Our laboratory customers keep light-sensitive buffers and reagents at the bench and draw them off by gravity. We want to supply a 5 L carboy with a tap, standing at the bench's edge above the receiver.

1. Volume is 20,000 a year, at a factory cost of no more than €15.
2. It holds 5 L, with half-litre marks true to 5%. The level is readable from outside, but the contents are shielded from light.
3. It fits a shelf place 145 mm wide, 460 mm high and 360 mm deep, tap included in every position.
4. It weighs at most 1.0 kg empty. It is carried by one hand, and the handle bears 175 N.
5. It stands on a 10° slope, full or empty.
6. One thumb opens the tap with at most 20 N, and it shuts when released. It can also be left open, and be worked from the front or either side. A full vessel fills a 1 L bottle within 90 s either way.
7. The outlet takes 5/8 in and 3/4 in bore hose, and a male luer to ISO 80369-7, slip or lock.
8. The neck takes 83B buttress caps: 89 mm over the thread, 83 mm at its root, 12.7 mm pitch. Our cap fits the customers' wrench, whose two prongs stand 100 mm apart and which is set to 6.2 N·m.
9. The tap comes off for washing, on the 1-1/8-12 thread of customers' spare taps.
10. No metal or glue touches the contents. Use is at 0 to 60 °C, without pressure or vacuum. Everything is wiped with 70% ethanol or dilute bleach; cap and tap also go through a 121 °C autoclave.
11. We have blow, injection, rotational and rubber moulding, thermoforming, machining, sheet-metal work, plastic welding and assembly. Our unscrewing moulds take pitches up to 8 mm. Outside suppliers cover castings, springs, turned parts, die-cut goods and standard valves.

**Design reasoning**

**What 5 L asks of the vessel**

Five litres of water and a 0.9 kg vessel weigh 5.9 × 9.81 = 58 N, so 175 N on the handle is three times the full weight. From the fill line on the neck to the outlet is 321 mm, a head of 3.1 kPa. That is little pressure; a clean seat matters more than a strong one. The cap sees the largest torque, 6.2 N·m.

**Fitting the shelf place**

| Choice | Taken | Alternative, and why it loses |
|---|---|---|
| Body | Oblong, 220 × 131 mm | Round, 145 mm: with a 3.5 mm wall, 5 L stands 338 mm high. Neck and cap add 98 mm, leaving 24 mm for shoulder and air |
| Body process | Blow moulding | Rotational moulding: at some 20 minutes each, 20,000 take 6,700 machine hours, which the cost aim can't carry |
| Tap | Spring-shut seat with a cam lever | Quarter-turn plug: stays where it is left |
| Outlet | Luer in the middle of the hose barbs | Extra holes round the luer: faster into a hose, but they leak beside a luer line |

The neck stands toward the front, leaving room behind it for a carrying loop inside the footprint. The spigot is on the narrow front, its axis 65 mm ahead of the wall, so that a hose hangs clear of the bench.

The room inside is about 24,600 mm² in plan at the label panels, so a 20.5 mm step between ticks is 504 mL. Amber HDPE shows the level and holds back the short wavelengths. A channel across the base, 70 mm wide and 9 mm high, gives the second hand a grip when pouring.

**A blown body with a precise port**

Blowing gives a good skin but a poor sealing face. The neck's rim is therefore faced and bored, and the spigot's thread is on a separate moulded boss. The boss pilots in a drilled 24 mm port and is hot-plate welded to a 32 mm seat, HDPE to HDPE, without glue. It is welded on a mandrel carrying the socket's thread and stop, so the outlet ends pointing down.

The spigot first squeezes a 4 mm flat seal to 3.2 mm. Then its rim lands on the boss's shoulder, so the user can't crush the seal.

**Closing the cap at 6.2 N·m**

At friction 0.3, with thread and gasket near 43 and 38.5 mm radius, the torque gives 6,200 / (2 + 0.3 × 81.5) = 234 N. A round-faced silicone gasket 3.5 mm high is squeezed 0.56 mm, or 16%. The skirt still has 1.8 mm to go before it reaches the neck's shoulder.

A 12.7 mm pitch is beyond our unscrewing moulds. The skirt therefore has just under one turn of thread, formed between two straight cores, and its top is a second piece spun into it. There is no vent to leak in storage; the cap is loosened half a turn to dispense.

**A tap that shuts itself, or stays open**

The spring has 3 active coils of 0.9 mm wire on an 11.6 mm mean diameter: 70,000 × 0.9⁴ / (8 × 11.6³ × 3) = 1.2 N/mm. Fitted 4 mm short of free, it gives 4.9 N. The head on the whole 14.2 mm chamber is only 158 mm² × 0.0031 = 0.5 N.

A silicone cup shuts the seat. Its rim is clamped under the bonnet and its thin fold rolls as the stem lifts, so the steel spring stays dry.

The lever's foot has two cams, which bear on the bonnet:

- **Pressed 30° toward the carboy:** the rounded heel reaches 10.2 mm below a pin that sits 7 mm above the bonnet, a lift of 3.2 mm less the pin's play. Contact is 5.7 mm off centre, so the spring returns the lever.
- **Pulled 90° forward:** the toe passes its 10.1 mm peak at 53° and its flat lands at 8.3 mm. The spring now holds the tap open, with 1.3 mm lift less play.

The stem is round, so the lever swivels to either side without undoing the bonnet.

The luer's 3.8 mm throat sets the flow. From the 5 L mark the head is 202 mm: 1.99 m/s × 11.3 mm² = 1.35 L/min before losses. I expect about 0.9 L/min with the lever locked.

**Materials and processes**

PP stands the autoclave and bleach, and is cheap enough for every rigid moulded piece of cap and tap.

| Piece (one each) | Material | Process and what it asks |
|---|---|---|
| Body | HDPE | Blow moulding; neck, loop and port on the parting plane |
| Boss | HDPE | Injection moulding; seamless end face |
| Cap | PP | Injection moulding; ears cored from below |
| Cap crown | PP | Injection moulding; a bead low enough to strip |
| Cap gasket | Silicone | Rubber moulding; parted away from the sealing face |
| Spigot body | PP | Injection moulding, unscrewing cores for socket and luer hub; barrel tapped |
| Boss seal | Silicone | Die-cut sheet |
| Bonnet | PP | Injection moulding; thread between jaws |
| Stem | PP | Injection moulding; parted along its axis |
| Seat cup | Silicone | Rubber moulding; stripped off its core |
| Spring | Stainless steel 316 | Bought, coiled with closed ends, passivated |
| Lever | PP | Injection moulding; slides for fork and dish |
| Pivot pin | PP | Injection moulding; second head heat-staked |

**Order of assembly**

1. Weld the boss to the body.
2. Put spring and bonnet over the stem, set the lever's fork over its eye, push in the pin and stake it.
3. Snap the cup on the stem and screw the bonnet into the spigot body.
4. Press in the boss seal and screw the spigot to its stop.
5. Spin-weld the crown into the cap, snap in the gasket and screw the cap on. Test with air.

**Check against the brief**

| Need | Verdict |
|---|---|
| 1. €15 | Not costed. Blow moulding, commodity plastics and a moulded tap serve it, but pieces, moulds and assembly are to be priced before release |
| 2. 5 L, marks, light | Steps work out within 3%; absolute volume, legibility of the level and light to be tested, since the blown wall varies |
| 3. Shelf place | Met: 131 of 145 mm wide, 414 of 460 high, and at most 327 of 360 deep, with the lever turned round to the front and pressed |
| 4. Mass | Estimated 0.9 kg: 0.24 m² of skin × 3.5 mm × 0.95 g/cm³ is 0.8 kg, plus cap and tap. To be weighed |
| 4. Handle, 175 N | To be tested: the loop is a 13 mm tube with a nominal 6 mm bore. Its bending stress is first to be worked out and set against HDPE's strength at 60 °C, and one-handed carrying tried with 5 L |
| 5. 10° slope | Met by calculation: empty, 49.5 mm half-stance under a centre of mass near 180 mm gives 15°; full is steadier |
| 6. Thumb, 20 N | To be tested: about 9 N square to the pad at friction 0.2, and 15 N at 0.3. Wire of 1 mm would ask 23 N at 0.3, so it is 0.9 mm: 23 N × 0.9⁴ = 15 N. That leaves 4.9 N on the seat, to be tested for leaks |
| 6. Shuts, stays open, any side | Missed in part: shuts from the pressed side and locks at 90°, but may stay open between; see below |
| 6. 1 L in 90 s | To be tested; about 70 s expected when locked, and less when held, as the lift is larger |
| 7. Hose and luer | Met in size, but for the lock collar's room, which is to be checked: barbs 17.8 and 21.2 mm, luer 4.28 mm at 6% taper. A plain 6.6 mm hub would slip through a lock collar's 7 mm ridges and leave only the taper to hold it. The hub therefore has the standard's two-start lock thread, 7.8 mm over its crests: (7.8 − 7) / 2 = 0.4 mm of grip each side. Its 5 mm lead is within reach of our unscrewing moulds, but costs a second turning core. The room round the hub narrows to 10.6 mm, so the customers' lock collars are to be measured against it |
| 8. Neck, wrench, torque | Sizes met: neck thread 89 and 83 mm at 12.7 mm pitch, ears 99.2 mm across flats between prongs 100 mm apart; torque to be tested |
| 9. Tap thread | Thread size met; how the spare taps seal on this boss, and where their outlets end up pointing, is to be tested |
| 10. Contact, cleaning, heat | No metal or glue is wetted; HDPE, PP and silicone stand wiping with 70% ethanol and dilute bleach; use at 0 and 60 °C and autoclave cycles on the squeezed seals to be tested |

Weak spots that remain:

- The luer throttles hose flow too.
- Let go between about 35° and 70° forward, the lever may stay open. Need 6 wants it shut, yet friction gives any such cam a dead range. Does the buyer accept that, or prefer a separate catch at the cost of another piece? The model has no such catch, so the miss stays open.
- The cap must be loosened before dispensing. After closing at 6.2 N·m that takes about 5.2 N·m, so perhaps the wrench; the buyer is to say whether a vent is wanted.
- The body itself can't be autoclaved.
- The passage's lower edge is 30.5 mm above the bench, so roughly the last half litre needs tipping.
- The socket's hexagon has only 1.6 mm over the thread at its flats; its stress when tightened to 2 N·m is to be worked out before release.

design.py (build123d, millimetres) builds the pieces and their assembly, and ends with product, the parts list, where each made piece names the folder of its shop programs. Its other words: bodies: what moves as one, the first standing still; joins: how the copies of a body hold; joints: a tree, each at 0 in the pose drawn; holds_by: the pair that keeps a setting, or hand, or load; lifted: off the floor for this move; flexible: thin and springy; stops: copies that meet at the end of a range; followers: pushed along until they touch; springs: their two ends; order: each copy with the way it comes from, and how far; show: about six seconds of the product at work; set: formed after fitting; comes_out: pulls right out; yearly: how many are made in a year; spec: the ratings, loads, sizes and flows of such a product; lead: screwed in along its way; fills: oil, gas, sand, potting or vacuum in a vessel, not drawn.

FILE: design.py
"""Amber HDPE carboy, 5 L, with a screw cap and a self-closing lever spigot."""
from functools import cache
from math import comb, cos, radians, sin, tan

from build123d import *


# Body: the neck stands on the Z axis, the spigot points to -X
LENGTH, WIDTH, HEIGHT, FRONT = 220, 131, 414, -79
MIDDLE = FRONT + LENGTH / 2
WALL = 3.5  # mean wall; it blows thinner in the corners
BEVEL, END_R, SIDE_R, BASE_R = 28, 45, 20, 16
ARCH_H, ARCH_SPAN = 5, 140
GRIP_W, GRIP_H, GRIP_SLOPE, GRIP_R = 70, 9, 45, 5  # hand grip, a channel across the base that draws with the mould
WALL_TOP, NECK_FOOT, NECK_TOP, NECK_D = 228, 316, 345, 98
# Control points (share of the shoulder's width, height) of its profile where it is 30 wide and 90 wide
SHOULDER = {30: [(1, WALL_TOP), (1, 291), (0.95, 265), (0, 290), (0, NECK_FOOT)],
            90: [(1, WALL_TOP), (1, 271), (0.3, 275), (0, 265), (0, NECK_FOOT)]}
LOOP_D, LOOP_R, LOOP_X, LOOP_Z = 13, 66, 67, 260
LOOP_BLEND = 2
PANEL_W, PANEL_H, PANEL_Z, PANEL_R, PANEL_DEEP = 122, 143, 153, 8, 1.2
TICK_FIRST, TICK_STEP, TICK_LONG, TICK_SHORT, TICK_R = 28, 20.5, 16, 8, 0.8  # 0.5 L a step
LITRES, TICK_X, FILL_Z = 5, 6, 331.5
THREAD_D, UNDER_THREAD_D, THREAD_PITCH, THREAD_TURNS = 89, 83, 12.7, 1.75  # 83B buttress closure
THREAD_CREST, LOAD_FLANK, BACK_FLANK, THREAD_PLAY = 1.8, 10, 45, 0.5
THREAD_LOW, THREAD_HIGH = 20.5, 47.5  # above the cap's lower edge
MOUTH_D, MOUTH_BORE, MOUTH_DEEP = 80, 74, 13  # faced and bored after blowing
CAP_GAP = 1.8  # what the cap could still go down with its gasket squeezed

# Cap: heights from its lower edge
CAP_Z = NECK_TOP + CAP_GAP
CAP_H, CAP_WALL = HEIGHT - CAP_Z, 3
SKIRT_R, RIB_R, CROWN_R, CROWN_EDGE = 47.5, 49, 44.5, 6
# The shop unscrews no core of this pitch: the skirt has one turn between two straight cores, and the crown is spun into it
CAP_TURNS, CROWN_FOOT = 47 / 48, 46
FLUTES, FLUTE_W, FLUTE_TOP = 48, 3.2, 46
EAR_R, EAR_FLATS, EAR_LOW, EAR_HIGH, BAND_LOW, BAND_HIGH = 64, 99.2, 29.5, 45, 20, 52.5
EAR_EDGE = 3.5
EAR_WALL = 1.8
GUSSET_R, GUSSET_W, GUSSET_TOP = 56, 4.4, 63
GASKET_D, GASKET_W, GASKET_T, GASKET_SQUEEZE = (MOUTH_D + MOUTH_BORE) / 2, 3.2, 3.5, 0.16  # 230 N at 40 Shore A, which the closing torque gives
CROWN_BORE, GASKET_WEB, BEAD = 2 * (CROWN_R - CAP_WALL), 1.2, 0.8  # the gasket's web snaps behind a bead in the crown
LIP_D, LIP_T, LIP_H = 70, 1.6, 2.5  # keeps the web from folding inward, and ends above the neck's rim
RIM_Z = HEIGHT - CAP_WALL - GASKET_T * (1 - GASKET_SQUEEZE)

# Spigot: x from the barrel's axis, z from the floor
VALVE_X, INLET_Z, OUTLET_Z, BARREL_TOP, BARREL_D = -144, 35, 10.5, 55, 24.4
SOCKET_END, FLANGE_D, FLANGE_T, HEX_END, HEX_CORNERS = 56.5, 35, 2, 33, 34
HEX_FLATS = 31.8  # leaves a wall round the thread
STEP_D, STEP_END, PIPE_D = 25.5, 21.5, 15
BARB_SMALL, BARB_SMALL_Z, BARB_LARGE, BARB_LARGE_Z = 17.8, 14, 21.2, 20.5
BARB_RISE, BARB_LEAD, BARB_LAND, TIP_D, GROOVE_D, WAIST_D = 1.1, 22, 0.3, 13, 14.6, 17.6
LUER_D, LUER_TAPER, LUER_DEEP, LUER_LEAD, LUER_HUB = 4.28, 0.06, 8, 0.5, 6.6  # female luer, ISO 80369-7; it is the only outlet, so a luer line takes the whole flow
COLLAR_ROOM = 10.8  # clears a luer-lock collar all round the hub, and drains downward
LOCK_D, LOCK_LEAD, LOCK_CREST, LOCK_FLANK = 7.8, 5, 0.4, 25  # the hub's lock thread, which has two starts
BOSS_D, BOSS_PITCH = 28.6, 25.4 / 12  # 1-1/8-12 UNF spigot thread
BOSS_ROOT_D, BOSS_BLEND, BOSS_BORE, SOCKET_DEEP = 32, 2.5, 20, 20.5
PORT_D, PILOT_H, WELD_T = 24, 2.5, 2  # the body's hole, and the boss's pilot and welded foot
SEAL_D, SEAL_BORE, SEAL_T, SQUEEZE = 26.6, 18.5, 4, 0.2
RECESS_D, RECESS_DEEP = 26.2, 2.4  # the seal's seat, inside the thread's crests
BOSS_STOP = VALVE_X + SOCKET_END
BOSS_FOOT = BOSS_STOP + WELD_T
BOSS_END = BOSS_STOP - SOCKET_DEEP + SEAL_T * (1 - SQUEEZE)

# Valve
BONNET_D, BONNET_TOP = 22.5, 60
BONNET_FLATS, BONNET_TURN = 21, 53  # spanner flats, which end at any angle
BONNET_THREAD, BONNET_PITCH, BONNET_THREAD_END = 19.05, 25.4 / 16, 48.5  # 3/4-16 UNF
BONNET_BORE, BONNET_CEILING, NOSE_D = 13.4, 57, 17.3
LEDGE_Z, CHAMBER_D, SEAT_Z, SEAT_D, SEAT_BORE = 41, 14.2, 25, 7, 5
CUP_RIM, CUP_WALL, CUP_ROLL, CUP_HUB, CUP_FLOOR, SEAT_PRESS = 2.5, 0.6, 2.6, 8.6, 2, 0.3
STEM_D, EYE_R, EYE_FLAT, ROD_D, KNOB_D, KNOB_H = 10, 4.2, 6, 4.4, 6, 2.6
EYE_DROP = 0.6  # the eye's arc is centred below the pin, so that its gate's vestige clears the fork's roof
POCKET_W, STEM_WEB, STEM_LAND = 4, 2.4, 3.6
COLLAR_D, COLLAR_Z, COLLAR_T = 12.9, 44.5, 1.5
SPRING_D, SPRING_WIRE, SPRING_COILS, SPRING_FREE = 12.5, 0.9, 3, 15
SPRING_Z = COLLAR_Z + COLLAR_T
SPRING_FITTED = BONNET_CEILING - SPRING_Z
TIP_Z = SEAT_Z - SEAT_PRESS
KNOB_Z = TIP_Z + CUP_FLOOR

# Lever: from the pivot
PIVOT_Z, PIN_HEAD_D = 67, 6.2
PIN_D, PIN_HEAD_T, PIN_PLAY = 4, 1.2, 0.1
TOE, HEEL, SOLE, FOOT_TOP, TOE_R, HEEL_R = 8.3, 12, 6.5, 7.8, 1.2, 4
LEVER_W, FORK_GAP, BLADE_X, BLADE_H, BLADE_R = 17, 10.4, -3.5, 21, 13
BLADE_T = 5
FORK_BACK = 8.5  # the back of the fork's rear wall
PAD_X, PAD_D, PAD_T, PAD_TILT, DISH_R, DISH_DEEP = 17.5, 25, 3.5, 4, 36, 1
HELD, LOCKED = 30, -90
PLAY, DRAFT = 0.25, 1


def turned(points, rounds=(), inset=0):
    """A solid of revolution about Z from (radius, height) points; rounds are (point number, radius)."""
    with BuildPart() as part:
        with BuildSketch(Plane.XZ) as section:
            with BuildLine():
                Polyline(*points, close=True)
            make_face()
            for number, radius in rounds:
                fillet(section.vertices().sort_by_distance(points[number])[0], radius)
            if inset:
                mirror(about=Plane.YZ)
                offset(amount=-inset)
                split(bisect_by=Plane.YZ)
        revolve(axis=Axis.Z)
    return part.part


def buttress(way):
    """The section of the neck's ridge (1) or the cap's (-1); their load flanks meet at height 0."""
    middle, depth = (THREAD_D + UNDER_THREAD_D) / 4, (THREAD_D - UNDER_THREAD_D) / 2
    crest = middle + way * depth / 2 + THREAD_PLAY * (way < 0)
    root = crest - way * (depth + 1)
    load, back = tan(radians(LOAD_FLANK)), tan(radians(BACK_FLANK))
    edge = (crest - middle) * load
    return [(root, (root - middle) * load), (crest, edge), (crest, edge + way * THREAD_CREST), (root, edge + way * THREAD_CREST + (crest - root) * back)]


def ridge(section, turns, steps=24, low=THREAD_LOW, lead=THREAD_PITCH):
    """A right-hand thread of that section from the height low up; both ends run out into the wall."""
    count, sunk = round(turns * steps), section[0][0] - section[1][0]
    with BuildPart() as part:
        for k in range(count + 1):
            run_out = sunk * max(0, 1 - min(k, count - k) / 3) ** 2
            with BuildSketch(Plane.XZ.rotated((0, 0, 360 * k / steps))):
                with Locations((run_out, low + lead * k / steps)):
                    Polygon(*section, align=None)
        loft()
    return part.part


def plan(inset):
    """The body's outline from above: a rectangle with bevelled, rounded corners."""
    with BuildSketch() as outline:
        Rectangle(LENGTH, WIDTH)
        chamfer(outline.vertices(), BEVEL)
        fillet([v for v in outline.vertices() if abs(v.X) > LENGTH / 2 - 1], END_R)
        fillet([v for v in outline.vertices() if abs(v.Y) > WIDTH / 2 - 1], SIDE_R)
        if inset:
            offset(amount=-inset)
    return Pos(MIDDLE, 0) * outline.face()


def shoulder_point(foot, t):
    """The shoulder's skin, t of the way from a point of the plan to the neck."""
    width = foot.length - NECK_D / 2
    (narrow, steep), (wide, shallow) = SHOULDER.items()
    k = (width - narrow) / (wide - narrow)
    spot = sum((Vector(a) * (1 - k) + Vector(b) * k) * comb(4, i) * t**i * (1 - t) ** (4 - i) for i, (a, b) in enumerate(zip(steep, shallow)))
    return foot.normalized() * (NECK_D / 2 + width * spot.X) + Vector(0, 0, spot.Y)


def shoulder(inset, rings=24):
    """The loft from the plan to the round neck."""
    def spot(edge, u, t):
        # Even steps along the plan become even angles round the neck
        a, b = edge @ 0, edge @ 1
        near, far = (p.length * sin(radians(a.get_angle(b)) * share) for p, share in ((a, u), (b, 1 - u)))
        u += t * (near / (near + far) - u)
        foot = edge @ u
        here = shoulder_point(foot, t)
        along = shoulder_point(foot + (edge % u) * 1e-4, t) - here
        normal = along.normalized().cross((shoulder_point(foot, t + 1e-7) - here).normalized()).normalized()
        return here - normal * inset * (1 if foot.cross(along).Z > 0 else -1)

    edges = plan(0).outer_wire().order_edges()
    between = [Wire([Edge.make_spline([spot(e, i / 6, k / rings) for i in range(7)], parameters=list(range(7))) for e in edges]) for k in range(1, rings)]
    rim = [[(e @ u).normalized() * (NECK_D / 2 - inset) + Vector(0, 0, NECK_FOOT) for u in (0, 0.5, 1)] for e in edges]
    return Solid.make_loft([Pos(0, 0, WALL_TOP) * plan(inset).outer_wire(), *between, Wire([Edge.make_three_point_arc(*p) for p in rim])])


@cache
def hull(inset=0, flash=0):
    """The body's outside, or with inset the room inside it; flash lengthens the neck."""
    with BuildPart() as part:
        extrude(Pos(0, 0, inset) * plan(inset), WALL_TOP - inset, dir=(0, 0, 1))
        with BuildSketch(Plane.XZ) as arch:
            with BuildLine():
                crest = Spline([(MIDDLE + ARCH_SPAN * k / 2, inset + ARCH_H * (k == 0)) for k in (-1, 0, 1)], tangents=[(1, 0), (1, 0)])
                Line(crest @ 0, crest @ 1)
            make_face()
        extrude(amount=WIDTH, both=True, mode=Mode.SUBTRACT)
        low = part.edges().filter_by(lambda e: e.bounding_box().max.Z < inset + ARCH_H + 1)
        fillet(low.filter_by(lambda e: e.length < WIDTH / 2 or abs((e % 0.5).Y) < 0.9), BASE_R - inset)
        with BuildSketch(Plane.XZ) as grip:
            with Locations((MIDDLE, 0)):
                Trapezoid(GRIP_W, GRIP_H, GRIP_SLOPE, align=(Align.CENTER, Align.MIN))
            fillet(grip.vertices().group_by(Axis.Y)[-1], GRIP_R)
            if inset:
                offset(amount=inset)
        extrude(amount=WIDTH, both=True, mode=Mode.SUBTRACT)
        fillet(part.edges(Select.NEW), GRIP_R - inset)
        add(shoulder(inset))
        # Neck, mouth and buttress thread; inside, the wall dips into the ridge
        top, step, bore = RIM_Z + flash + inset, CAP_Z + THREAD_HIGH + 0.5, UNDER_THREAD_D / 2 - inset
        neck = turned([(0, WALL_TOP), (NECK_D / 2, WALL_TOP), (NECK_D / 2, NECK_TOP), (UNDER_THREAD_D / 2, NECK_TOP), (UNDER_THREAD_D / 2, step),
                       (MOUTH_D / 2, step + 2), (MOUTH_D / 2, top), (0, top)], [(2, 3.5)], inset)
        add(split(Rot(0, 0, 90) * neck, Plane.XY.offset(NECK_FOOT), mode=Mode.PRIVATE))
        add(Pos(0, 0, CAP_Z) * ridge([(bore - 0.5, -0.5), (bore + 0.6, 2.5), (bore - 0.5, 5)] if inset else buttress(1), THREAD_TURNS))
        # Hollow carrying loop
        with BuildLine(Plane.XZ) as path:
            bow = CenterArc((LOOP_X, LOOP_Z), LOOP_R, -30, 120)
            Line(bow @ 1, (NECK_D / 4, LOOP_Z + LOOP_R))
        with BuildSketch(Plane(path.line @ 0, z_dir=path.line % 0)):
            Circle(LOOP_D / 2 - inset)
        sweep(path=path.line)
        fillet(part.edges(Select.NEW), LOOP_BLEND + inset)
        # A low seat for the spigot's boss
        seat = turned([(0, -12), (BOSS_ROOT_D / 2, -12), (BOSS_ROOT_D / 2, FRONT - BOSS_FOOT), (0, FRONT - BOSS_FOOT)], inset=inset)
        add(Pos(FRONT, 0, INLET_Z) * Rot(0, -90, 90) * seat)
        fillet(part.edges(Select.NEW), BOSS_BLEND + inset)
        # Sunk label panels
        for way in (-1, 1):
            with BuildSketch(Plane((MIDDLE, way * (WIDTH / 2 - inset - PANEL_DEEP), PANEL_Z), x_dir=(1, 0, 0), z_dir=(0, way, 0))):
                RectangleRounded(PANEL_W + 1.1 * inset, PANEL_H + 1.1 * inset, PANEL_R + inset / 2)
            extrude(amount=2 * PANEL_DEEP, taper=-30, mode=Mode.SUBTRACT)
        # Half-litre ticks on the front bevel, and the fill line on the neck
        bevel = Plane((FRONT + BEVEL / 2, (BEVEL - WIDTH) / 2, 0), x_dir=(1, -1, 0), z_dir=(-1, -1, 0))
        for length, first in ((TICK_SHORT, TICK_FIRST), (TICK_LONG, TICK_FIRST + TICK_STEP)):
            with Locations([bevel * Pos(TICK_X, first + 2 * k * TICK_STEP) for k in range(LITRES)]):
                Cylinder(TICK_R + inset, length + inset, rotation=(0, -90, 0), mode=Mode.SUBTRACT)
        with BuildSketch(Plane.XZ.rotated((0, 0, -135 - 0.6 * inset))):
            with Locations((NECK_D / 2, FILL_Z)):
                Circle(TICK_R + inset)
        revolve(axis=Axis.Z, revolution_arc=90 + 1.2 * inset, mode=Mode.SUBTRACT)
    return part.part


def make_body():
    with BuildPart() as body:
        add(hull())
        add(hull(WALL, 1), mode=Mode.SUBTRACT)
        with Locations((0, 0, RIM_Z)):
            Cylinder(MOUTH_BORE / 2, 2 * MOUTH_DEEP, mode=Mode.SUBTRACT)
        with Locations(Plane.YZ.offset(BOSS_FOOT) * Pos(0, INLET_Z)):
            Cylinder(PORT_D / 2, 4 * WALL, mode=Mode.SUBTRACT)
    return body.part


def make_boss():
    """A pilot for the body's port, a foot to weld, the spigot's hard stop, its thread and a seamless sealing face."""
    end, pilot = BOSS_FOOT - BOSS_END, (PORT_D - PLAY) / 2
    return turned([(BOSS_BORE / 2 + 0.5, -PILOT_H), (pilot, -PILOT_H), (pilot, 0), (BOSS_ROOT_D / 2, 0), (BOSS_ROOT_D / 2, WELD_T), (BOSS_D / 2, WELD_T), (BOSS_D / 2, end), (BOSS_BORE / 2, end)], [(6, 1)])


def flute(top):
    """A groove in the cap's skirt, which opens downward."""
    with BuildPart() as part:
        for z, r, w in ((0, SKIRT_R + 0.1, FLUTE_W), (top, SKIRT_R + 0.55, FLUTE_W - 0.8)):
            with BuildSketch(Plane.XY.offset(z)):
                Polygon((r, -w / 4), (r + 1.5, -w / 2), (r + 4.5, -w / 2 - 0.1), (r + 4.5, w / 2 + 0.1), (r + 1.5, w / 2), (r, w / 4), align=None)
        loft()
    return part.part


def band_top():
    """All that lies under the sloping top of the cap's band."""
    return turned([(0, 0), (EAR_R, 0), (EAR_R, EAR_HIGH), (CROWN_R - 2, BAND_HIGH), (0, BAND_HIGH)])


def make_cap():
    """The skirt, with its ears, its thread and the crown's seat."""
    root = THREAD_D / 2 + THREAD_PLAY
    turn = ridge(buttress(-1), CAP_TURNS, 48) & Cylinder(root + 0.6, 2 * CAP_H)
    with BuildPart() as ears:
        # A square band; its corners are the ears
        with BuildSketch(Plane.XY.offset(BAND_HIGH + 1)):
            Rectangle(EAR_FLATS, EAR_FLATS, rotation=45)
        extrude(amount=-BAND_HIGH, taper=DRAFT / 1.5)
        add(turned([(0, BAND_LOW), (RIB_R - 1, BAND_LOW), (EAR_R - 0.3, EAR_LOW + 1), (EAR_R, EAR_HIGH), (CROWN_R - 2, BAND_HIGH), (0, BAND_HIGH)], [(2, 3)]), mode=Mode.INTERSECT)
        fillet(ears.faces().filter_by(GeomType.CONE).sort_by(lambda f: f.bounding_box().min.Z)[-1].outer_wire().edges().filter_by(lambda e: (e @ 0.5).Z < BAND_HIGH - 0.1 and e.geom_type != GeomType.LINE), EAR_EDGE)
    with BuildPart() as pockets:
        # The ears are cored from below
        with BuildSketch(Plane.XY.offset(BAND_HIGH)) as outline:
            Rectangle(EAR_FLATS - 2 * EAR_WALL - 1.4, EAR_FLATS - 2 * EAR_WALL - 1.4, rotation=45)
            Circle(EAR_R - EAR_WALL - 0.8, mode=Mode.INTERSECT)
            Circle(RIB_R + 0.3, mode=Mode.SUBTRACT)
            fillet(outline.vertices(), 0.8)
        extrude(amount=BAND_LOW - BAND_HIGH, taper=-DRAFT / 1.9)
        add(Pos(0, 0, -CAP_WALL) * band_top(), mode=Mode.INTERSECT)
    # Flutes run up the flats, and elsewhere up into the ears
    long = flute(FLUTE_TOP)
    short = flute(FLUTE_TOP + 1.5) & Cylinder(RIB_R + 1.3, 2 * CAP_H)
    flutes = [Rot(0, 0, a) * (long if abs(a % 90 - 45) < 16 else short) for a in (360 * k / FLUTES for k in range(FLUTES))]
    with BuildPart() as cap:
        add(turned([(0, 0), (SKIRT_R - 0.2, 0), (SKIRT_R, 4), (RIB_R - 0.4, 7), (RIB_R, EAR_HIGH + 2), (0, EAR_HIGH + 2)], [(1, 1)]))
        add(ears.part)
        add(pockets.part, mode=Mode.SUBTRACT)
        add(flutes, mode=Mode.SUBTRACT)
        add(turned([(0, 0), (root + 0.3, 0), (root, THREAD_LOW + THREAD_PITCH / 3), (root + 0.25, THREAD_HIGH), (CROWN_FOOT, THREAD_HIGH), (CROWN_FOOT + 0.2, BAND_HIGH), (0, BAND_HIGH)]), mode=Mode.SUBTRACT)
        add(turn)
    return cap.part


def make_cap_crown():
    """The cap's top and its gussets, which drive it as it is spin-welded."""
    ceiling, lip, bore = CAP_H - CAP_WALL, LIP_D / 2, CROWN_BORE / 2
    web = ceiling - GASKET_WEB
    with BuildPart() as gusset:
        with BuildSketch(Plane.XZ) as side:
            with BuildLine():
                hollow = RadiusArc((CROWN_R + 1.5, GUSSET_TOP - 1), (GUSSET_R - 0.5, BAND_HIGH - 2), -12)
                Polyline(hollow @ 1, (GUSSET_R, EAR_HIGH + 1.5), (CROWN_R - 2, BAND_HIGH - 1), (CROWN_R - 2, GUSSET_TOP + 1), hollow @ 0)
            make_face()
            fillet(side.vertices().sort_by_distance(hollow @ 1)[0], 1.5)
        extrude(amount=GUSSET_W, both=True)
        with BuildSketch(Plane.YZ):
            with Locations((0, EAR_HIGH)):
                Trapezoid(GUSSET_W, CAP_H - EAR_HIGH, 90 - DRAFT, align=(Align.CENTER, Align.MIN))
        extrude(amount=EAR_R, mode=Mode.INTERSECT)
        fillet(gusset.edges().filter_by(lambda e: abs((e @ 0.5).Y) > 1 and (e @ 0.5).X > CROWN_R - 1.5 and (e @ 0.5).Z > EAR_HIGH + 1 and not ((e @ 0.5).X < GUSSET_R - 3 and (e @ 0.5).Z < BAND_HIGH - 2)), 1.2)
        add(band_top(), mode=Mode.SUBTRACT)
    with BuildPart() as crown:
        add(turned([(0, THREAD_HIGH), (CROWN_FOOT, THREAD_HIGH), (CROWN_FOOT + 0.2, BAND_HIGH), (0, BAND_HIGH)]))
        add(band_top(), mode=Mode.INTERSECT)
        add(turned([(0, THREAD_HIGH), (CROWN_R + 0.3, THREAD_HIGH), (CROWN_R, CAP_H), (0, CAP_H)], [(2, CROWN_EDGE)]))
        with PolarLocations(0, 4):
            add(gusset.part)
        # Bead and lip keep the gasket
        add(turned([(0, THREAD_HIGH), (bore + 1.5, THREAD_HIGH), (bore + 0.2, THREAD_HIGH + 3), (bore, web - 3 * BEAD), (bore - BEAD, web - BEAD), (bore - BEAD, web - BEAD / 2), (bore, web),
                    (bore, ceiling), (lip, ceiling), (lip - 0.1, ceiling - LIP_H), (lip - LIP_T + 0.1, ceiling - LIP_H), (lip - LIP_T, ceiling), (0, ceiling)],
                   [(2, 1.5), (7, 0.3), (9, 0.5), (11, 0.8)]), mode=Mode.SUBTRACT)
    return crown.part


def ring(outside, bore, height):
    with BuildPart() as part:
        with BuildSketch():
            Circle(outside / 2)
            Circle(bore / 2, mode=Mode.SUBTRACT)
        extrude(amount=height)
    return part.part


def make_cap_gasket():
    """A ring of D section, whose round face seals on the neck's rim, and a web that holds it in the cap."""
    inner, outer, web = (GASKET_D - GASKET_W) / 2, (GASKET_D + GASKET_W) / 2, GASKET_T - GASKET_WEB
    with BuildPart() as gasket:
        with BuildSketch(Plane.XZ):
            with BuildLine():
                face = ThreePointArc((inner, GASKET_W / 2), (GASKET_D / 2, 0), (outer, GASKET_W / 2))
                Polyline(face @ 1, (outer, web), (CROWN_BORE / 2, web), (CROWN_BORE / 2, GASKET_T), (LIP_D / 2, GASKET_T), (LIP_D / 2, web), (inner, web), face @ 0)
            make_face()
        revolve(axis=Axis.Z)
    return gasket.part


def make_boss_seal():
    """A flat ring, pressed into the recess in the socket's floor."""
    return ring(SEAL_D, SEAL_BORE, SEAL_T)


def make_spring():
    return ring(SPRING_D, SPRING_D - 2 * SPRING_WIRE, SPRING_FITTED)


INLET = Pos(0, 0, INLET_Z) * Rot(0, 90, 0)


def spigot_bores():
    """The rooms in the spigot body: barrel, socket and outlet."""
    throat, floor = LUER_D - LUER_TAPER * LUER_DEEP, SOCKET_END - SOCKET_DEEP
    root = OUTLET_Z + LUER_DEEP
    barrel = turned([(0, root), (throat / 2, root), (SEAT_BORE / 2, SEAT_Z), (SEAT_D / 2, SEAT_Z), (SEAT_D / 2 + 0.6, SEAT_Z - 0.8),
                     (CHAMBER_D / 2 - 0.8, SEAT_Z - 0.8), (CHAMBER_D / 2, LEDGE_Z), (NOSE_D / 2, LEDGE_Z), (NOSE_D / 2 + 0.1, BONNET_THREAD_END - 0.5),
                     (BONNET_THREAD / 2, BONNET_THREAD_END - 0.5), (BONNET_THREAD / 2, BARREL_TOP), (0, BARREL_TOP)], [(2, 0.5), (3, 0.5), (5, 1)])
    socket = INLET * turned([(0, 0), (PIPE_D / 2 - 3, 0), (PIPE_D / 2 - 2.6, STEP_END + 3), (STEP_D / 2 - 3.2, STEP_END + 3), (STEP_D / 2 - 3, floor),
                             (RECESS_D / 2, floor), (RECESS_D / 2, floor + RECESS_DEEP), (BOSS_D / 2, floor + RECESS_DEEP), (BOSS_D / 2, SOCKET_END), (0, SOCKET_END)], [(2, 1), (3, 1)])
    luer = turned([(0, OUTLET_Z), ((LUER_D + LUER_LEAD) / 2, OUTLET_Z), ((LUER_D - LUER_TAPER * LUER_LEAD) / 2, OUTLET_Z + LUER_LEAD), (throat / 2, root), (0, root)])
    # The lock thread's two ridges run the whole depth of the collar's room, so that its core can be unscrewed
    crest, foot = LOCK_D / 2, LUER_HUB / 2 - 0.3
    edge = LOCK_CREST / 2 + (crest - foot) * tan(radians(LOCK_FLANK))
    lock = ridge([(foot, -edge), (crest, -LOCK_CREST / 2), (crest, LOCK_CREST / 2), (foot, edge)], LUER_DEEP / LOCK_LEAD + 0.6, low=OUTLET_Z - LOCK_LEAD / 4, lead=LOCK_LEAD)
    with BuildPart() as collar:
        add(turned([(LUER_HUB / 2 - 0.1, OUTLET_Z), (COLLAR_ROOM / 2, OUTLET_Z), (COLLAR_ROOM / 2 - 0.1, root), (LUER_HUB / 2, root)], [(2, 0.9), (3, 0.9)]))
        add([Rot(0, 0, a) * lock for a in (0, 180)], mode=Mode.SUBTRACT)
    return barrel, socket, luer, collar.part


def hose_barb(crest, z):
    """Profile points of a barb: a lead-in from under the hose's bore, a land and a back edge."""
    foot = crest / 2 - BARB_RISE
    return [(foot, z - BARB_RISE / tan(radians(BARB_LEAD))), (crest / 2, z), (crest / 2, z + BARB_LAND), (foot, z + BARB_LAND + BARB_RISE / 2)]


def make_spigot_body():
    with BuildPart() as spigot:
        # Barrel and its two barbs
        add(Rot(0, 0, 180) * turned([(0, OUTLET_Z), (TIP_D / 2, OUTLET_Z), *hose_barb(BARB_SMALL, BARB_SMALL_Z), (GROOVE_D / 2, 17), *hose_barb(BARB_LARGE, BARB_LARGE_Z),
                                     (WAIST_D / 2, 23.5), (10.2, 30), (BARREL_D / 2, 47), (BARREL_D / 2, BARREL_TOP), (0, BARREL_TOP)],
                                    [(2, 1), (5, 0.8), (6, 0.5), (7, 1), (10, 0.8), (11, 3), (12, 30), (13, 80), (14, 0.6)]))
        # Pipe, step, hexagon and flange
        add(INLET * turned([(0, 0), (PIPE_D / 2, 0), (PIPE_D / 2, STEP_END - 0.2), (STEP_D / 2, STEP_END + 0.2), (STEP_D / 2, HEX_END), (HEX_FLATS / 2 - 0.5, HEX_END + 1), (HEX_FLATS / 2 - 0.5, SOCKET_END - FLANGE_T - 0.3),
                            (FLANGE_D / 2, SOCKET_END - FLANGE_T), (FLANGE_D / 2, SOCKET_END), (0, SOCKET_END)], [(2, 1), (3, 0.8), (7, 0.6)]))
        fillet(spigot.edges(Select.NEW), 1.5)
        with BuildPart(mode=Mode.PRIVATE) as hexagon:
            add(turned([(0, HEX_END - 0.5), (HEX_FLATS / 2 - 0.8, HEX_END), (HEX_CORNERS / 2, HEX_END + 1), (HEX_CORNERS / 2, SOCKET_END - 1), (0, SOCKET_END - 1)]))
            with BuildSketch():
                RegularPolygon(HEX_FLATS / 2, 6, major_radius=False)
            extrude(amount=SOCKET_END, mode=Mode.INTERSECT)
        add(INLET * hexagon.part)
        for room in spigot_bores():
            add(room, mode=Mode.SUBTRACT)
    return spigot.part


def make_bonnet():
    """Screws down on the barrel's rim; its nose clamps the seat cup, and its top is the cams' track all round."""
    foot = LEDGE_Z + CUP_RIM * (1 - SQUEEZE)
    with BuildPart() as bonnet:
        with BuildSketch(Plane.XY.offset(BARREL_TOP)):
            Circle(BONNET_D / 2)
            Rectangle(2 * BONNET_D, BONNET_FLATS, mode=Mode.INTERSECT)
        extrude(amount=BONNET_TOP - BARREL_TOP, taper=DRAFT)
        fillet(bonnet.edges().group_by(Axis.Z)[-1], 0.3)
        add(turned([(0, foot), (NOSE_D / 2 - 0.2, foot), (NOSE_D / 2 - 0.1, BONNET_THREAD_END), (BONNET_THREAD / 2, BONNET_THREAD_END), (BONNET_THREAD / 2, BARREL_TOP), (0, BARREL_TOP)]))
        add(turned([(0, foot), (BONNET_BORE / 2 + 0.4, foot), (BONNET_BORE / 2, foot + 0.6), (BONNET_BORE / 2 - 0.15, BONNET_CEILING), (0, BONNET_CEILING)], [(3, 0.3)]), mode=Mode.SUBTRACT)
        Hole((STEM_D + PLAY) / 2, BONNET_TOP)
    return bonnet.part


def knob():
    """The stem's lower end, with a lead-in for the seat cup."""
    return turned([(0, KNOB_Z), (KNOB_D / 2 - 0.5, KNOB_Z), (KNOB_D / 2, KNOB_Z + 0.9), (KNOB_D / 2, KNOB_Z + KNOB_H - 0.4), (ROD_D / 2, KNOB_Z + KNOB_H), (ROD_D / 2, COLLAR_Z), (0, COLLAR_Z)])


def make_stem():
    """An eye for the pin, a collar for the spring and a knob for the seat cup. It is round, so the lever swivels and can't undo the bonnet."""
    flat = PIVOT_Z - EYE_FLAT
    with BuildPart() as stem:
        with BuildSketch(Plane.XZ):
            with BuildLine():
                head = CenterArc((0, PIVOT_Z - EYE_DROP), EYE_R, 0, 180)
                Polyline(head @ 1, (-EYE_R, flat), (-EYE_R - 1.6, flat - 2), (-EYE_R - 1.6, COLLAR_Z), (EYE_R + 1.6, COLLAR_Z), (EYE_R + 1.6, flat - 2), (EYE_R, flat), head @ 0)
            make_face()
        extrude(amount=STEM_D, both=True, taper=DRAFT / 1.5)
        with BuildSketch(Plane.XY.offset(SPRING_Z)):
            Circle(STEM_D / 2)
        extrude(amount=PIVOT_Z, mode=Mode.INTERSECT)
        add(turned([(0, COLLAR_Z - 0.5), (COLLAR_D / 2, COLLAR_Z), (COLLAR_D / 2, SPRING_Z), (0, SPRING_Z + 0.15)]))
        add(knob())
        # Pockets leave a web; the land between them stays in the bonnet's roof and shuts the spring's room
        for side in (Plane.XZ, Plane.XZ.rotated((0, 0, 180))):
            for low, high in ((SPRING_Z + 1, BONNET_CEILING - STEM_LAND / 2), (BONNET_CEILING + STEM_LAND / 2, PIVOT_Z - PIN_D)):
                with BuildSketch(side.offset(STEM_WEB / 2)):
                    with Locations((0, (low + high) / 2)):
                        RectangleRounded(POCKET_W, high - low, 1.2)
                extrude(amount=STEM_D / 2, taper=-2 * DRAFT, mode=Mode.SUBTRACT)
        with BuildSketch(Plane.XZ * Pos(0, PIVOT_Z)):
            Circle((PIN_D + PLAY) / 2)
        extrude(amount=STEM_D, both=True, taper=-DRAFT, mode=Mode.SUBTRACT)
    return stem.part


def make_seat_cup():
    """A hub whose floor shuts the seat, a sleeve on the stem, a fold that rolls as the stem lifts, and a rim."""
    hub, rod, rim = KNOB_Z + KNOB_H + 1, ROD_D / 2, (NOSE_D - CHAMBER_D) / 2
    with BuildPart() as cup:
        with BuildSketch(Plane.XZ) as section:
            with Locations((rod + CUP_ROLL, LEDGE_Z)):
                Circle(CUP_ROLL)
                Circle(CUP_ROLL - CUP_WALL, mode=Mode.SUBTRACT)
                Rectangle(3 * CUP_ROLL, 2 * CUP_ROLL, align=(Align.CENTER, Align.MAX), mode=Mode.SUBTRACT)
            with Locations((NOSE_D / 2 - 0.1, LEDGE_Z)):
                Rectangle(rim, CUP_RIM, align=(Align.MAX, Align.MIN))
            Polygon((0, TIP_Z), (CUP_HUB / 2, TIP_Z), (CUP_HUB / 2, hub), (rod + 2 * CUP_WALL, hub + 1.5), (rod + CUP_WALL, LEDGE_Z), (0, LEDGE_Z), align=None)
            for corner, radius in (((CUP_HUB / 2, TIP_Z), 0.5), ((CUP_HUB / 2, hub), 1.5), ((rod + 2 * CUP_WALL, hub + 1.5), 1.5), ((CHAMBER_D / 2, LEDGE_Z + CUP_RIM / 2), 0.2)):
                fillet(section.vertices().sort_by_distance(corner)[0], radius)
        revolve(axis=Axis.Z)
        add(knob(), mode=Mode.SUBTRACT)
    return cup.part


def fork_room():
    """The room between the lever's cheeks. Its roof lies on one flat of the stem's eye when locked, its rear wall on the other when held."""
    roof, clear = EYE_R + 0.02, STEM_D / 2 + 0.2
    low, high = (Vector(roof, -down).rotate(Axis.Z, HELD) for down in (EYE_FLAT, 2))
    with BuildPart() as room:
        with BuildSketch(Plane.XZ):
            Polygon((-TOE - 1, -SOLE - 1), (HEEL + 1, -SOLE - 1), (HEEL + 1, clear), (FORK_BACK + 0.15, clear), (FORK_BACK, low.Y), (low.X, low.Y), (high.X, high.Y),
                    (high.X - 0.1, roof), (-EYE_FLAT, roof), (-EYE_FLAT - 1, clear), (-TOE - 1, clear), align=None)
        extrude(amount=LEVER_W, both=True)
        with BuildSketch(Plane.XY.offset(clear)):
            Rectangle(4 * HEEL, FORK_GAP)
        extrude(amount=-clear - SOLE - 1, taper=-DRAFT / 1.5, mode=Mode.INTERSECT)
    return room.part


def pad_plane():
    """The top of the thumb pad, at its middle."""
    bend = Plane((BLADE_X + BLADE_R, 0, BLADE_H)).rotated((0, PAD_TILT, 0)).offset(BLADE_R)
    return bend.shift_origin(bend.origin + bend.x_dir * (PAD_X - bend.origin.X) / bend.x_dir.X)


def make_lever():
    with BuildPart() as lever:
        # The blade bends over into the thumb pad; the foot's toe and heel are the cams
        with BuildSketch(Plane.XZ) as side:
            with BuildLine():
                ends = []
                for inset, higher in ((0, 0), (BLADE_T, (BLADE_T - PAD_T) / cos(radians(PAD_TILT)))):
                    rise = Line((BLADE_X + inset, 0), (BLADE_X + inset, BLADE_H + higher))
                    bend = JernArc(rise @ 1, rise % 1, BLADE_R - inset, -90 - PAD_TILT)
                    ends.append(PolarLine(bend @ 1, PAD_D, direction=bend % 1) @ 1)
                Line(*ends)
                Line((BLADE_X, 0), rise @ 0)
            make_face()
            Polygon((-TOE, -SOLE), (HEEL, -SOLE), (HEEL, FOOT_TOP), (-TOE, FOOT_TOP), align=None)
            for corner, radius in (((-TOE, -SOLE), TOE_R), ((HEEL, -SOLE), HEEL_R), ((HEEL, FOOT_TOP), 1.5), ((-TOE, FOOT_TOP), 1.2),
                                   ((BLADE_X, FOOT_TOP), 1.8), ((BLADE_X + BLADE_T, FOOT_TOP), 1.8)):
                fillet(side.vertices().sort_by_distance(corner)[0], radius)
        extrude(amount=PAD_D / 2 + 1, both=True, taper=DRAFT / 1.5)
        with BuildPart(mode=Mode.INTERSECT):
            with BuildSketch(Plane.XY.offset(2 * FOOT_TOP)) as outline:
                with Locations((PAD_X, 0)):
                    Circle(PAD_D / 2)
                    Rectangle(PAD_X + 2 * TOE, LEVER_W, align=(Align.MAX, Align.CENTER))
                fillet(outline.vertices().filter_by_position(Axis.X, 0, PAD_X), 3)
            extrude(amount=BLADE_H + BLADE_R)
            Box(4 * HEEL, LEVER_W, 4 * FOOT_TOP)
        fillet(lever.edges(Select.NEW), 0.7)
        with Locations(pad_plane().offset(DISH_R - DISH_DEEP)):
            Sphere(DISH_R, rotation=(0, 90, 0), mode=Mode.SUBTRACT)
        add(fork_room(), mode=Mode.SUBTRACT)
        with Locations([side.offset(LEVER_W / 2) for side in (Plane.XZ, Plane.XZ.reverse())]):
            CounterBoreHole((PIN_D + PIN_PLAY) / 2, PIN_HEAD_D / 2 + 0.1, PIN_HEAD_T, LEVER_W / 2)
    return lever.part


def make_pivot_pin():
    """It turns in the stem's eye. Its far head is heat-staked into the cheek."""
    far = LEVER_W - PIN_HEAD_T
    return turned([(0, 0), (PIN_HEAD_D / 2, 0), (PIN_HEAD_D / 2, PIN_HEAD_T), (PIN_D / 2, PIN_HEAD_T), (PIN_D / 2, far), (PIN_HEAD_D / 2, far), (PIN_HEAD_D / 2, LEVER_W), (0, LEVER_W)])


def thread(male, d, pitch, start, end):
    return {"male": male, "d": d, "pitch": pitch, "from": start, "to": end}


BOSS_MALE = thread(True, BOSS_D, BOSS_PITCH, [0, 0, BOSS_FOOT - BOSS_END], [0, 0, WELD_T])
BOSS_FEMALE = thread(False, BOSS_D, BOSS_PITCH, [SOCKET_END, 0, INLET_Z], [SOCKET_END - SOCKET_DEEP + RECESS_DEEP, 0, INLET_Z])
BONNET_MALE = thread(True, BONNET_THREAD, BONNET_PITCH, [0, 0, BONNET_THREAD_END], [0, 0, BARREL_TOP])
BONNET_FEMALE = thread(False, BONNET_THREAD, BONNET_PITCH, [0, 0, BARREL_TOP], [0, 0, BONNET_THREAD_END - 0.5])
PIVOT = [VALVE_X, 0, PIVOT_Z]
PAD = list(Vector(PIVOT) + pad_plane().offset(-DISH_DEEP).origin)
LOOP_GRIP = [LOOP_X + (LOOP_R - LOOP_D / 2) * cos(radians(60)), 0, LOOP_Z + (LOOP_R - LOOP_D / 2) * sin(radians(60))]
CAP_OFF, SPIGOT_OFF = 720, 3060  # degrees until they are clear of their threads

product = {
    "name": "Amber HDPE carboy with spigot, 5 L",
    "yearly": 20000,
    "pieces": {
        "Body": {"folder": "body", "material": "HDPE", "finish": "#93432a plastic"},
        "Boss": {"folder": "boss", "material": "HDPE", "finish": "#93432a plastic", "threads": [BOSS_MALE]},
        "Cap": {"folder": "cap", "material": "PP", "finish": "#e6e6e6 plastic"},
        "Cap crown": {"folder": "cap_crown", "material": "PP", "finish": "#e6e6e6 plastic"},
        "Cap gasket": {"folder": "cap_gasket", "material": "silicone", "finish": "white rubber"},
        "Spigot body": {"folder": "spigot_body", "material": "PP", "finish": "#e6e6e6 plastic", "threads": [BOSS_FEMALE, BONNET_FEMALE]},
        "Boss seal": {"folder": "boss_seal", "material": "silicone", "finish": "white rubber"},
        "Bonnet": {"folder": "bonnet", "material": "PP", "finish": "#d2d2d2 plastic", "threads": [BONNET_MALE]},
        "Stem": {"folder": "stem", "material": "PP", "finish": "#d2d2d2 plastic"},
        "Seat cup": {"folder": "seat_cup", "material": "silicone", "finish": "white rubber", "flexible": True},
        "Spring": {"folder": "spring", "material": "stainless steel 316", "finish": "stainless steel"},
        "Lever": {"folder": "lever", "material": "PP", "finish": "#e6e6e6 plastic"},
        "Pivot pin": {"folder": "pivot_pin", "material": "PP", "finish": "#d2d2d2 plastic", "set": True},
    },
    "bodies": {
        "carboy": ["Body-1", "Boss-1"],
        "cap": ["Cap-1", "Cap crown-1", "Cap gasket-1"],
        "spigot": ["Spigot body-1", "Boss seal-1", "Bonnet-1", "Spring-1"],
        "stem": ["Stem-1", "Seat cup-1"],
        "lever": ["Lever-1", "Pivot pin-1"],
    },
    # The boss is hot-plate welded on a mandrel that has the socket's thread and stop, so that the outlet ends pointing down
    "joins": [["Boss-1", "Body-1", "weld"], ["Cap crown-1", "Cap-1", "weld"], ["Cap gasket-1", "Cap crown-1", "snap"],
              ["Boss seal-1", "Spigot body-1", "press"], ["Seat cup-1", "Stem-1", "snap"], ["Pivot pin-1", "Lever-1", "stake"]],
    "joints": [
        {"name": "cap", "type": "screw", "on": "carboy", "moves": "cap", "at": [0, 0, CAP_Z], "axis": [0, 0, 1], "pitch": THREAD_PITCH,
         "range": [0, CAP_OFF], "comes_out": True, "holds_by": ["Cap gasket-1", "Body-1"]},
        {"name": "spigot", "type": "screw", "on": "carboy", "moves": "spigot", "at": [BOSS_STOP, 0, INLET_Z], "axis": [-1, 0, 0], "pitch": BOSS_PITCH,
         "range": [0, SPIGOT_OFF], "comes_out": True, "lifted": True, "holds_by": ["Boss seal-1", "Boss-1"]},
        {"name": "lift", "type": "turn-slide", "on": "spigot", "moves": "stem", "at": [VALVE_X, 0, BONNET_TOP], "axis": [0, 0, 1], "range": [0, 3.2]},
        # From HELD the spring returns the lever; forward, the toe passes centre at 53 degrees and the spring then draws it to LOCKED
        {"name": "lever", "type": "hinge", "on": "stem", "moves": "lever", "at": PIVOT, "axis": [0, 1, 0], "range": [LOCKED, HELD], "holds_by": ["Lever-1", "Bonnet-1"]},
    ],
    "stops": [
        {"joint": "lever", "at": LOCKED, "between": ["Lever-1", "Stem-1"]},
        {"joint": "lever", "at": HELD, "between": ["Lever-1", "Stem-1"]},
        {"joint": "spigot", "at": 0, "between": ["Spigot body-1", "Boss-1"]},
    ],
    "followers": [{"joint": "lift.slide", "between": ["Lever-1", "Bonnet-1"], "toward": -1}],
    "springs": [{"copy": "Spring-1", "from": ["stem", [VALVE_X, 0, SPRING_Z]], "to": ["spigot", [VALVE_X, 0, BONNET_CEILING]]},
                {"copy": "Seat cup-1", "from": ["stem", [VALVE_X, 0, TIP_Z]], "to": ["spigot", [VALVE_X, 0, LEDGE_Z + CUP_RIM]]}],
    "order": [
        {"put": ["Body-1"]},
        {"put": ["Boss-1"], "from": [-1, 0, 0], "travel": 10},
        {"group": "valve", "steps": [
            {"put": ["Stem-1"]},
            {"put": ["Spring-1"], "from": [0, 0, 1], "travel": 30},
            {"put": ["Bonnet-1"], "from": [0, 0, 1], "travel": 30},
            {"put": ["Lever-1"], "from": [0, 0, 1], "travel": 15},
            {"put": ["Pivot pin-1"], "from": [0, -1, 0], "travel": 20},
            {"put": ["Seat cup-1"], "from": [0, 0, -1], "travel": 20}]},
        {"group": "tap", "steps": [
            {"put": ["Spigot body-1"]},
            {"put": ["@valve"], "from": [0, 0, 1], "travel": 35},
            {"put": ["Boss seal-1"], "from": [1, 0, 0], "travel": 25}]},
        {"put": ["@tap"], "from": [-1, 0, 0], "travel": 30},
        {"group": "closure", "steps": [{"put": ["Cap-1"]}, {"put": ["Cap crown-1"], "from": [0, 0, 1], "travel": 15}, {"put": ["Cap gasket-1"], "from": [0, 0, -1], "travel": 70}]},
        {"put": ["@closure"], "from": [0, 0, 1], "travel": 70, "lead": THREAD_PITCH, "at": [0, 0, CAP_Z]},
    ],
    "show": [
        {"move": {"cap": 180}, "seconds": 1}, {"move": {"lever": HELD}, "seconds": 0.8}, {"move": {"lever": 0}, "seconds": 0.5},
        {"move": {"lever": LOCKED}, "seconds": 1.5}, {"move": {"lever": 0}, "seconds": 1.2}, {"move": {"cap": 0}, "seconds": 1},
    ],
    "fills": [{"in": "Body-1", "of": "water", "litres": LITRES}],
    "spec": {
        "size": [None, WIDTH, HEIGHT], "grams": 5900,  # with 5 L of water
        "mates": [["Spigot body-1", "luer female"]],
        "wetted": ["Body-1", "Boss-1", "Cap crown-1", "Cap gasket-1", "Boss seal-1", "Spigot body-1", "Seat cup-1"],
        "meets": ["water", "ethanol", "bleach"], "range_c": [0, 60],  # ethanol and dilute bleach only for cleaning
        "flows": [{"of": "water", "bar": 0.03, "in": [FRONT + 10, 0, INLET_Z], "out": [VALVE_X, 0, OUTLET_Z + 1], "open": {"lever": LOCKED}, "shut": {"lever": 0}, "bore": 3.5}],
        "work": [{"drive": "lever", "by": "finger", "out": "lift.slide", "travel": 3.1}],  # at HELD; 1.2 when locked
        "loads": [{"on": "Body-1", "newtons": 175, "way": [0, 0, 1], "at": LOOP_GRIP},
                  {"joint": "lever", "newtons": 20}, {"joint": "cap", "newton_metres": 6.2}, {"in": "Body-1", "bar": 0.03}],
        "acts": [
            {"act": "screw spigot on", "joint": "spigot", "from": 2880, "to": 0, "grip": "Spigot body-1", "at": [VALVE_X + 45, -HEX_FLATS / 2, INLET_Z], "hold": "Body-1",
             "by": [["Boss seal-1", "Boss-1"], ["Spigot body-1", "Boss-1"]], "curve": [[2880, 20], [136, 30], [5, 1700], [0, 2000]], "source": "worked"},
            {"act": "screw cap open", "joint": "cap", "from": 0, "to": 720, "grip": "Cap-1", "at": [EAR_R, 0, CAP_Z + 38], "hold": "Body-1",
             "by": [["Cap gasket-1", "Body-1"], ["Cap-1", "Body-1"]], "curve": [[0, 5200], [16, 60], [720, 30]], "source": "worked"},
            {"act": "screw cap close", "joint": "cap", "from": 720, "to": 0, "grip": "Cap-1", "at": [EAR_R, 0, CAP_Z + 38], "hold": "Body-1",
             "by": [["Cap gasket-1", "Body-1"], ["Cap-1", "Body-1"]], "curve": [[720, 30], [16, 60], [0, 6200]], "source": "the maker's closing torque, 6.2 N m"},
            {"act": "lift", "mate": "bench", "from": 0, "to": 100, "grip": "Body-1", "at": LOOP_GRIP,
             "by": ["weight"], "curve": [[0, 58], [100, 58]], "source": "worked, with 5 L of water"},
            {"act": "loosen cap to vent", "joint": "cap", "from": 0, "to": 180, "grip": "Cap-1", "at": [EAR_R, 0, CAP_Z + 38], "hold": "Body-1",
             "by": [["Cap gasket-1", "Body-1"], ["Cap-1", "Body-1"]], "curve": [[0, 5200], [16, 60], [180, 30]], "source": "worked"},
            {"act": "hose on barb", "mate": "hose 5/8 in", "from": 0, "to": 7, "grip": "Spigot body-1", "at": [VALVE_X, 0, OUTLET_Z], "hold": "Spigot body-1",
             "by": ["hose stretch"], "curve": [[0, 0], [1.2, 1], [3.5, 25], [7, 28]], "source": "worked"},
            {"act": "hose on large barb", "mate": "hose 3/4 in", "from": 0, "to": 16, "grip": "Spigot body-1", "at": [VALVE_X, 0, OUTLET_Z], "hold": "Spigot body-1",
             "by": ["hose stretch"], "curve": [[0, 0], [7.5, 1], [10, 28], [16, 30]], "source": "worked"},
            {"act": "luer slip", "mate": "luer male", "from": 0, "to": 5.5, "grip": "Spigot body-1", "at": [VALVE_X, 0, OUTLET_Z], "hold": "Spigot body-1",
             "by": ["taper"], "curve": [[0, 0], [5, 1], [5.5, 27]], "source": "ISO 80369-7"},
            {"act": "press pad to dispense", "joint": "lever", "from": 0, "to": HELD, "grip": "Lever-1", "at": PAD, "hold": "Body-1",
             "by": ["Spring-1", ["Lever-1", "Bonnet-1"]], "curve": [[0, 0], [4, 0.1], [5, 1.8], [20, 2.9], [HELD, 3.1]], "source": "worked; pressed straight down, 5 N"},
            {"act": "pull lever to lock open", "joint": "lever", "from": 0, "to": LOCKED, "grip": "Lever-1", "at": PAD, "hold": "Body-1",
             "by": ["Spring-1", ["Lever-1", "Bonnet-1"]], "curve": [[0, 0], [-4, 0.1], [-5, 1.2], [-25, 1.6], [-53, 0.7], [-70, -0.1], [LOCKED, -0.5]], "source": "worked"},
            {"act": "flip lever shut", "joint": "lever", "from": LOCKED, "to": 0, "grip": "Lever-1", "at": PAD, "hold": "Body-1",
             "by": ["Spring-1", ["Lever-1", "Bonnet-1"]], "curve": [[LOCKED, 1.2], [-53, 0.5], [-35, -0.1], [-20, -0.5], [-5, -0.6], [0, 0]], "source": "worked"},
        ],
    },
}

if __name__ == "__main__":
    valve = Location((VALVE_X, 0, 0))
    assembly = Compound(children=[
        Location() * make_body(),  # Body-1
        Location((BOSS_FOOT, 0, INLET_Z), (0, -90, 0)) * make_boss(),  # Boss-1
        Location((0, 0, CAP_Z)) * make_cap(),  # Cap-1
        Location((0, 0, CAP_Z)) * make_cap_crown(),  # Cap crown-1
        Location((0, 0, HEIGHT - CAP_WALL - GASKET_T)) * make_cap_gasket(),  # Cap gasket-1
        valve * make_spigot_body(),  # Spigot body-1
        Location((BOSS_STOP - SOCKET_DEEP, 0, INLET_Z), (0, 90, 0)) * make_boss_seal(),  # Boss seal-1
        Location((VALVE_X, 0, 0), (0, 0, BONNET_TURN)) * make_bonnet(),  # Bonnet-1
        valve * make_stem(),  # Stem-1
        valve * make_seat_cup(),  # Seat cup-1
        Location((VALVE_X, 0, SPRING_Z)) * make_spring(),  # Spring-1
        Location(PIVOT) * make_lever(),  # Lever-1
        Location((VALVE_X, -LEVER_W / 2, PIVOT_Z), (-90, 0, 0)) * make_pivot_pin(),  # Pivot pin-1
    ])
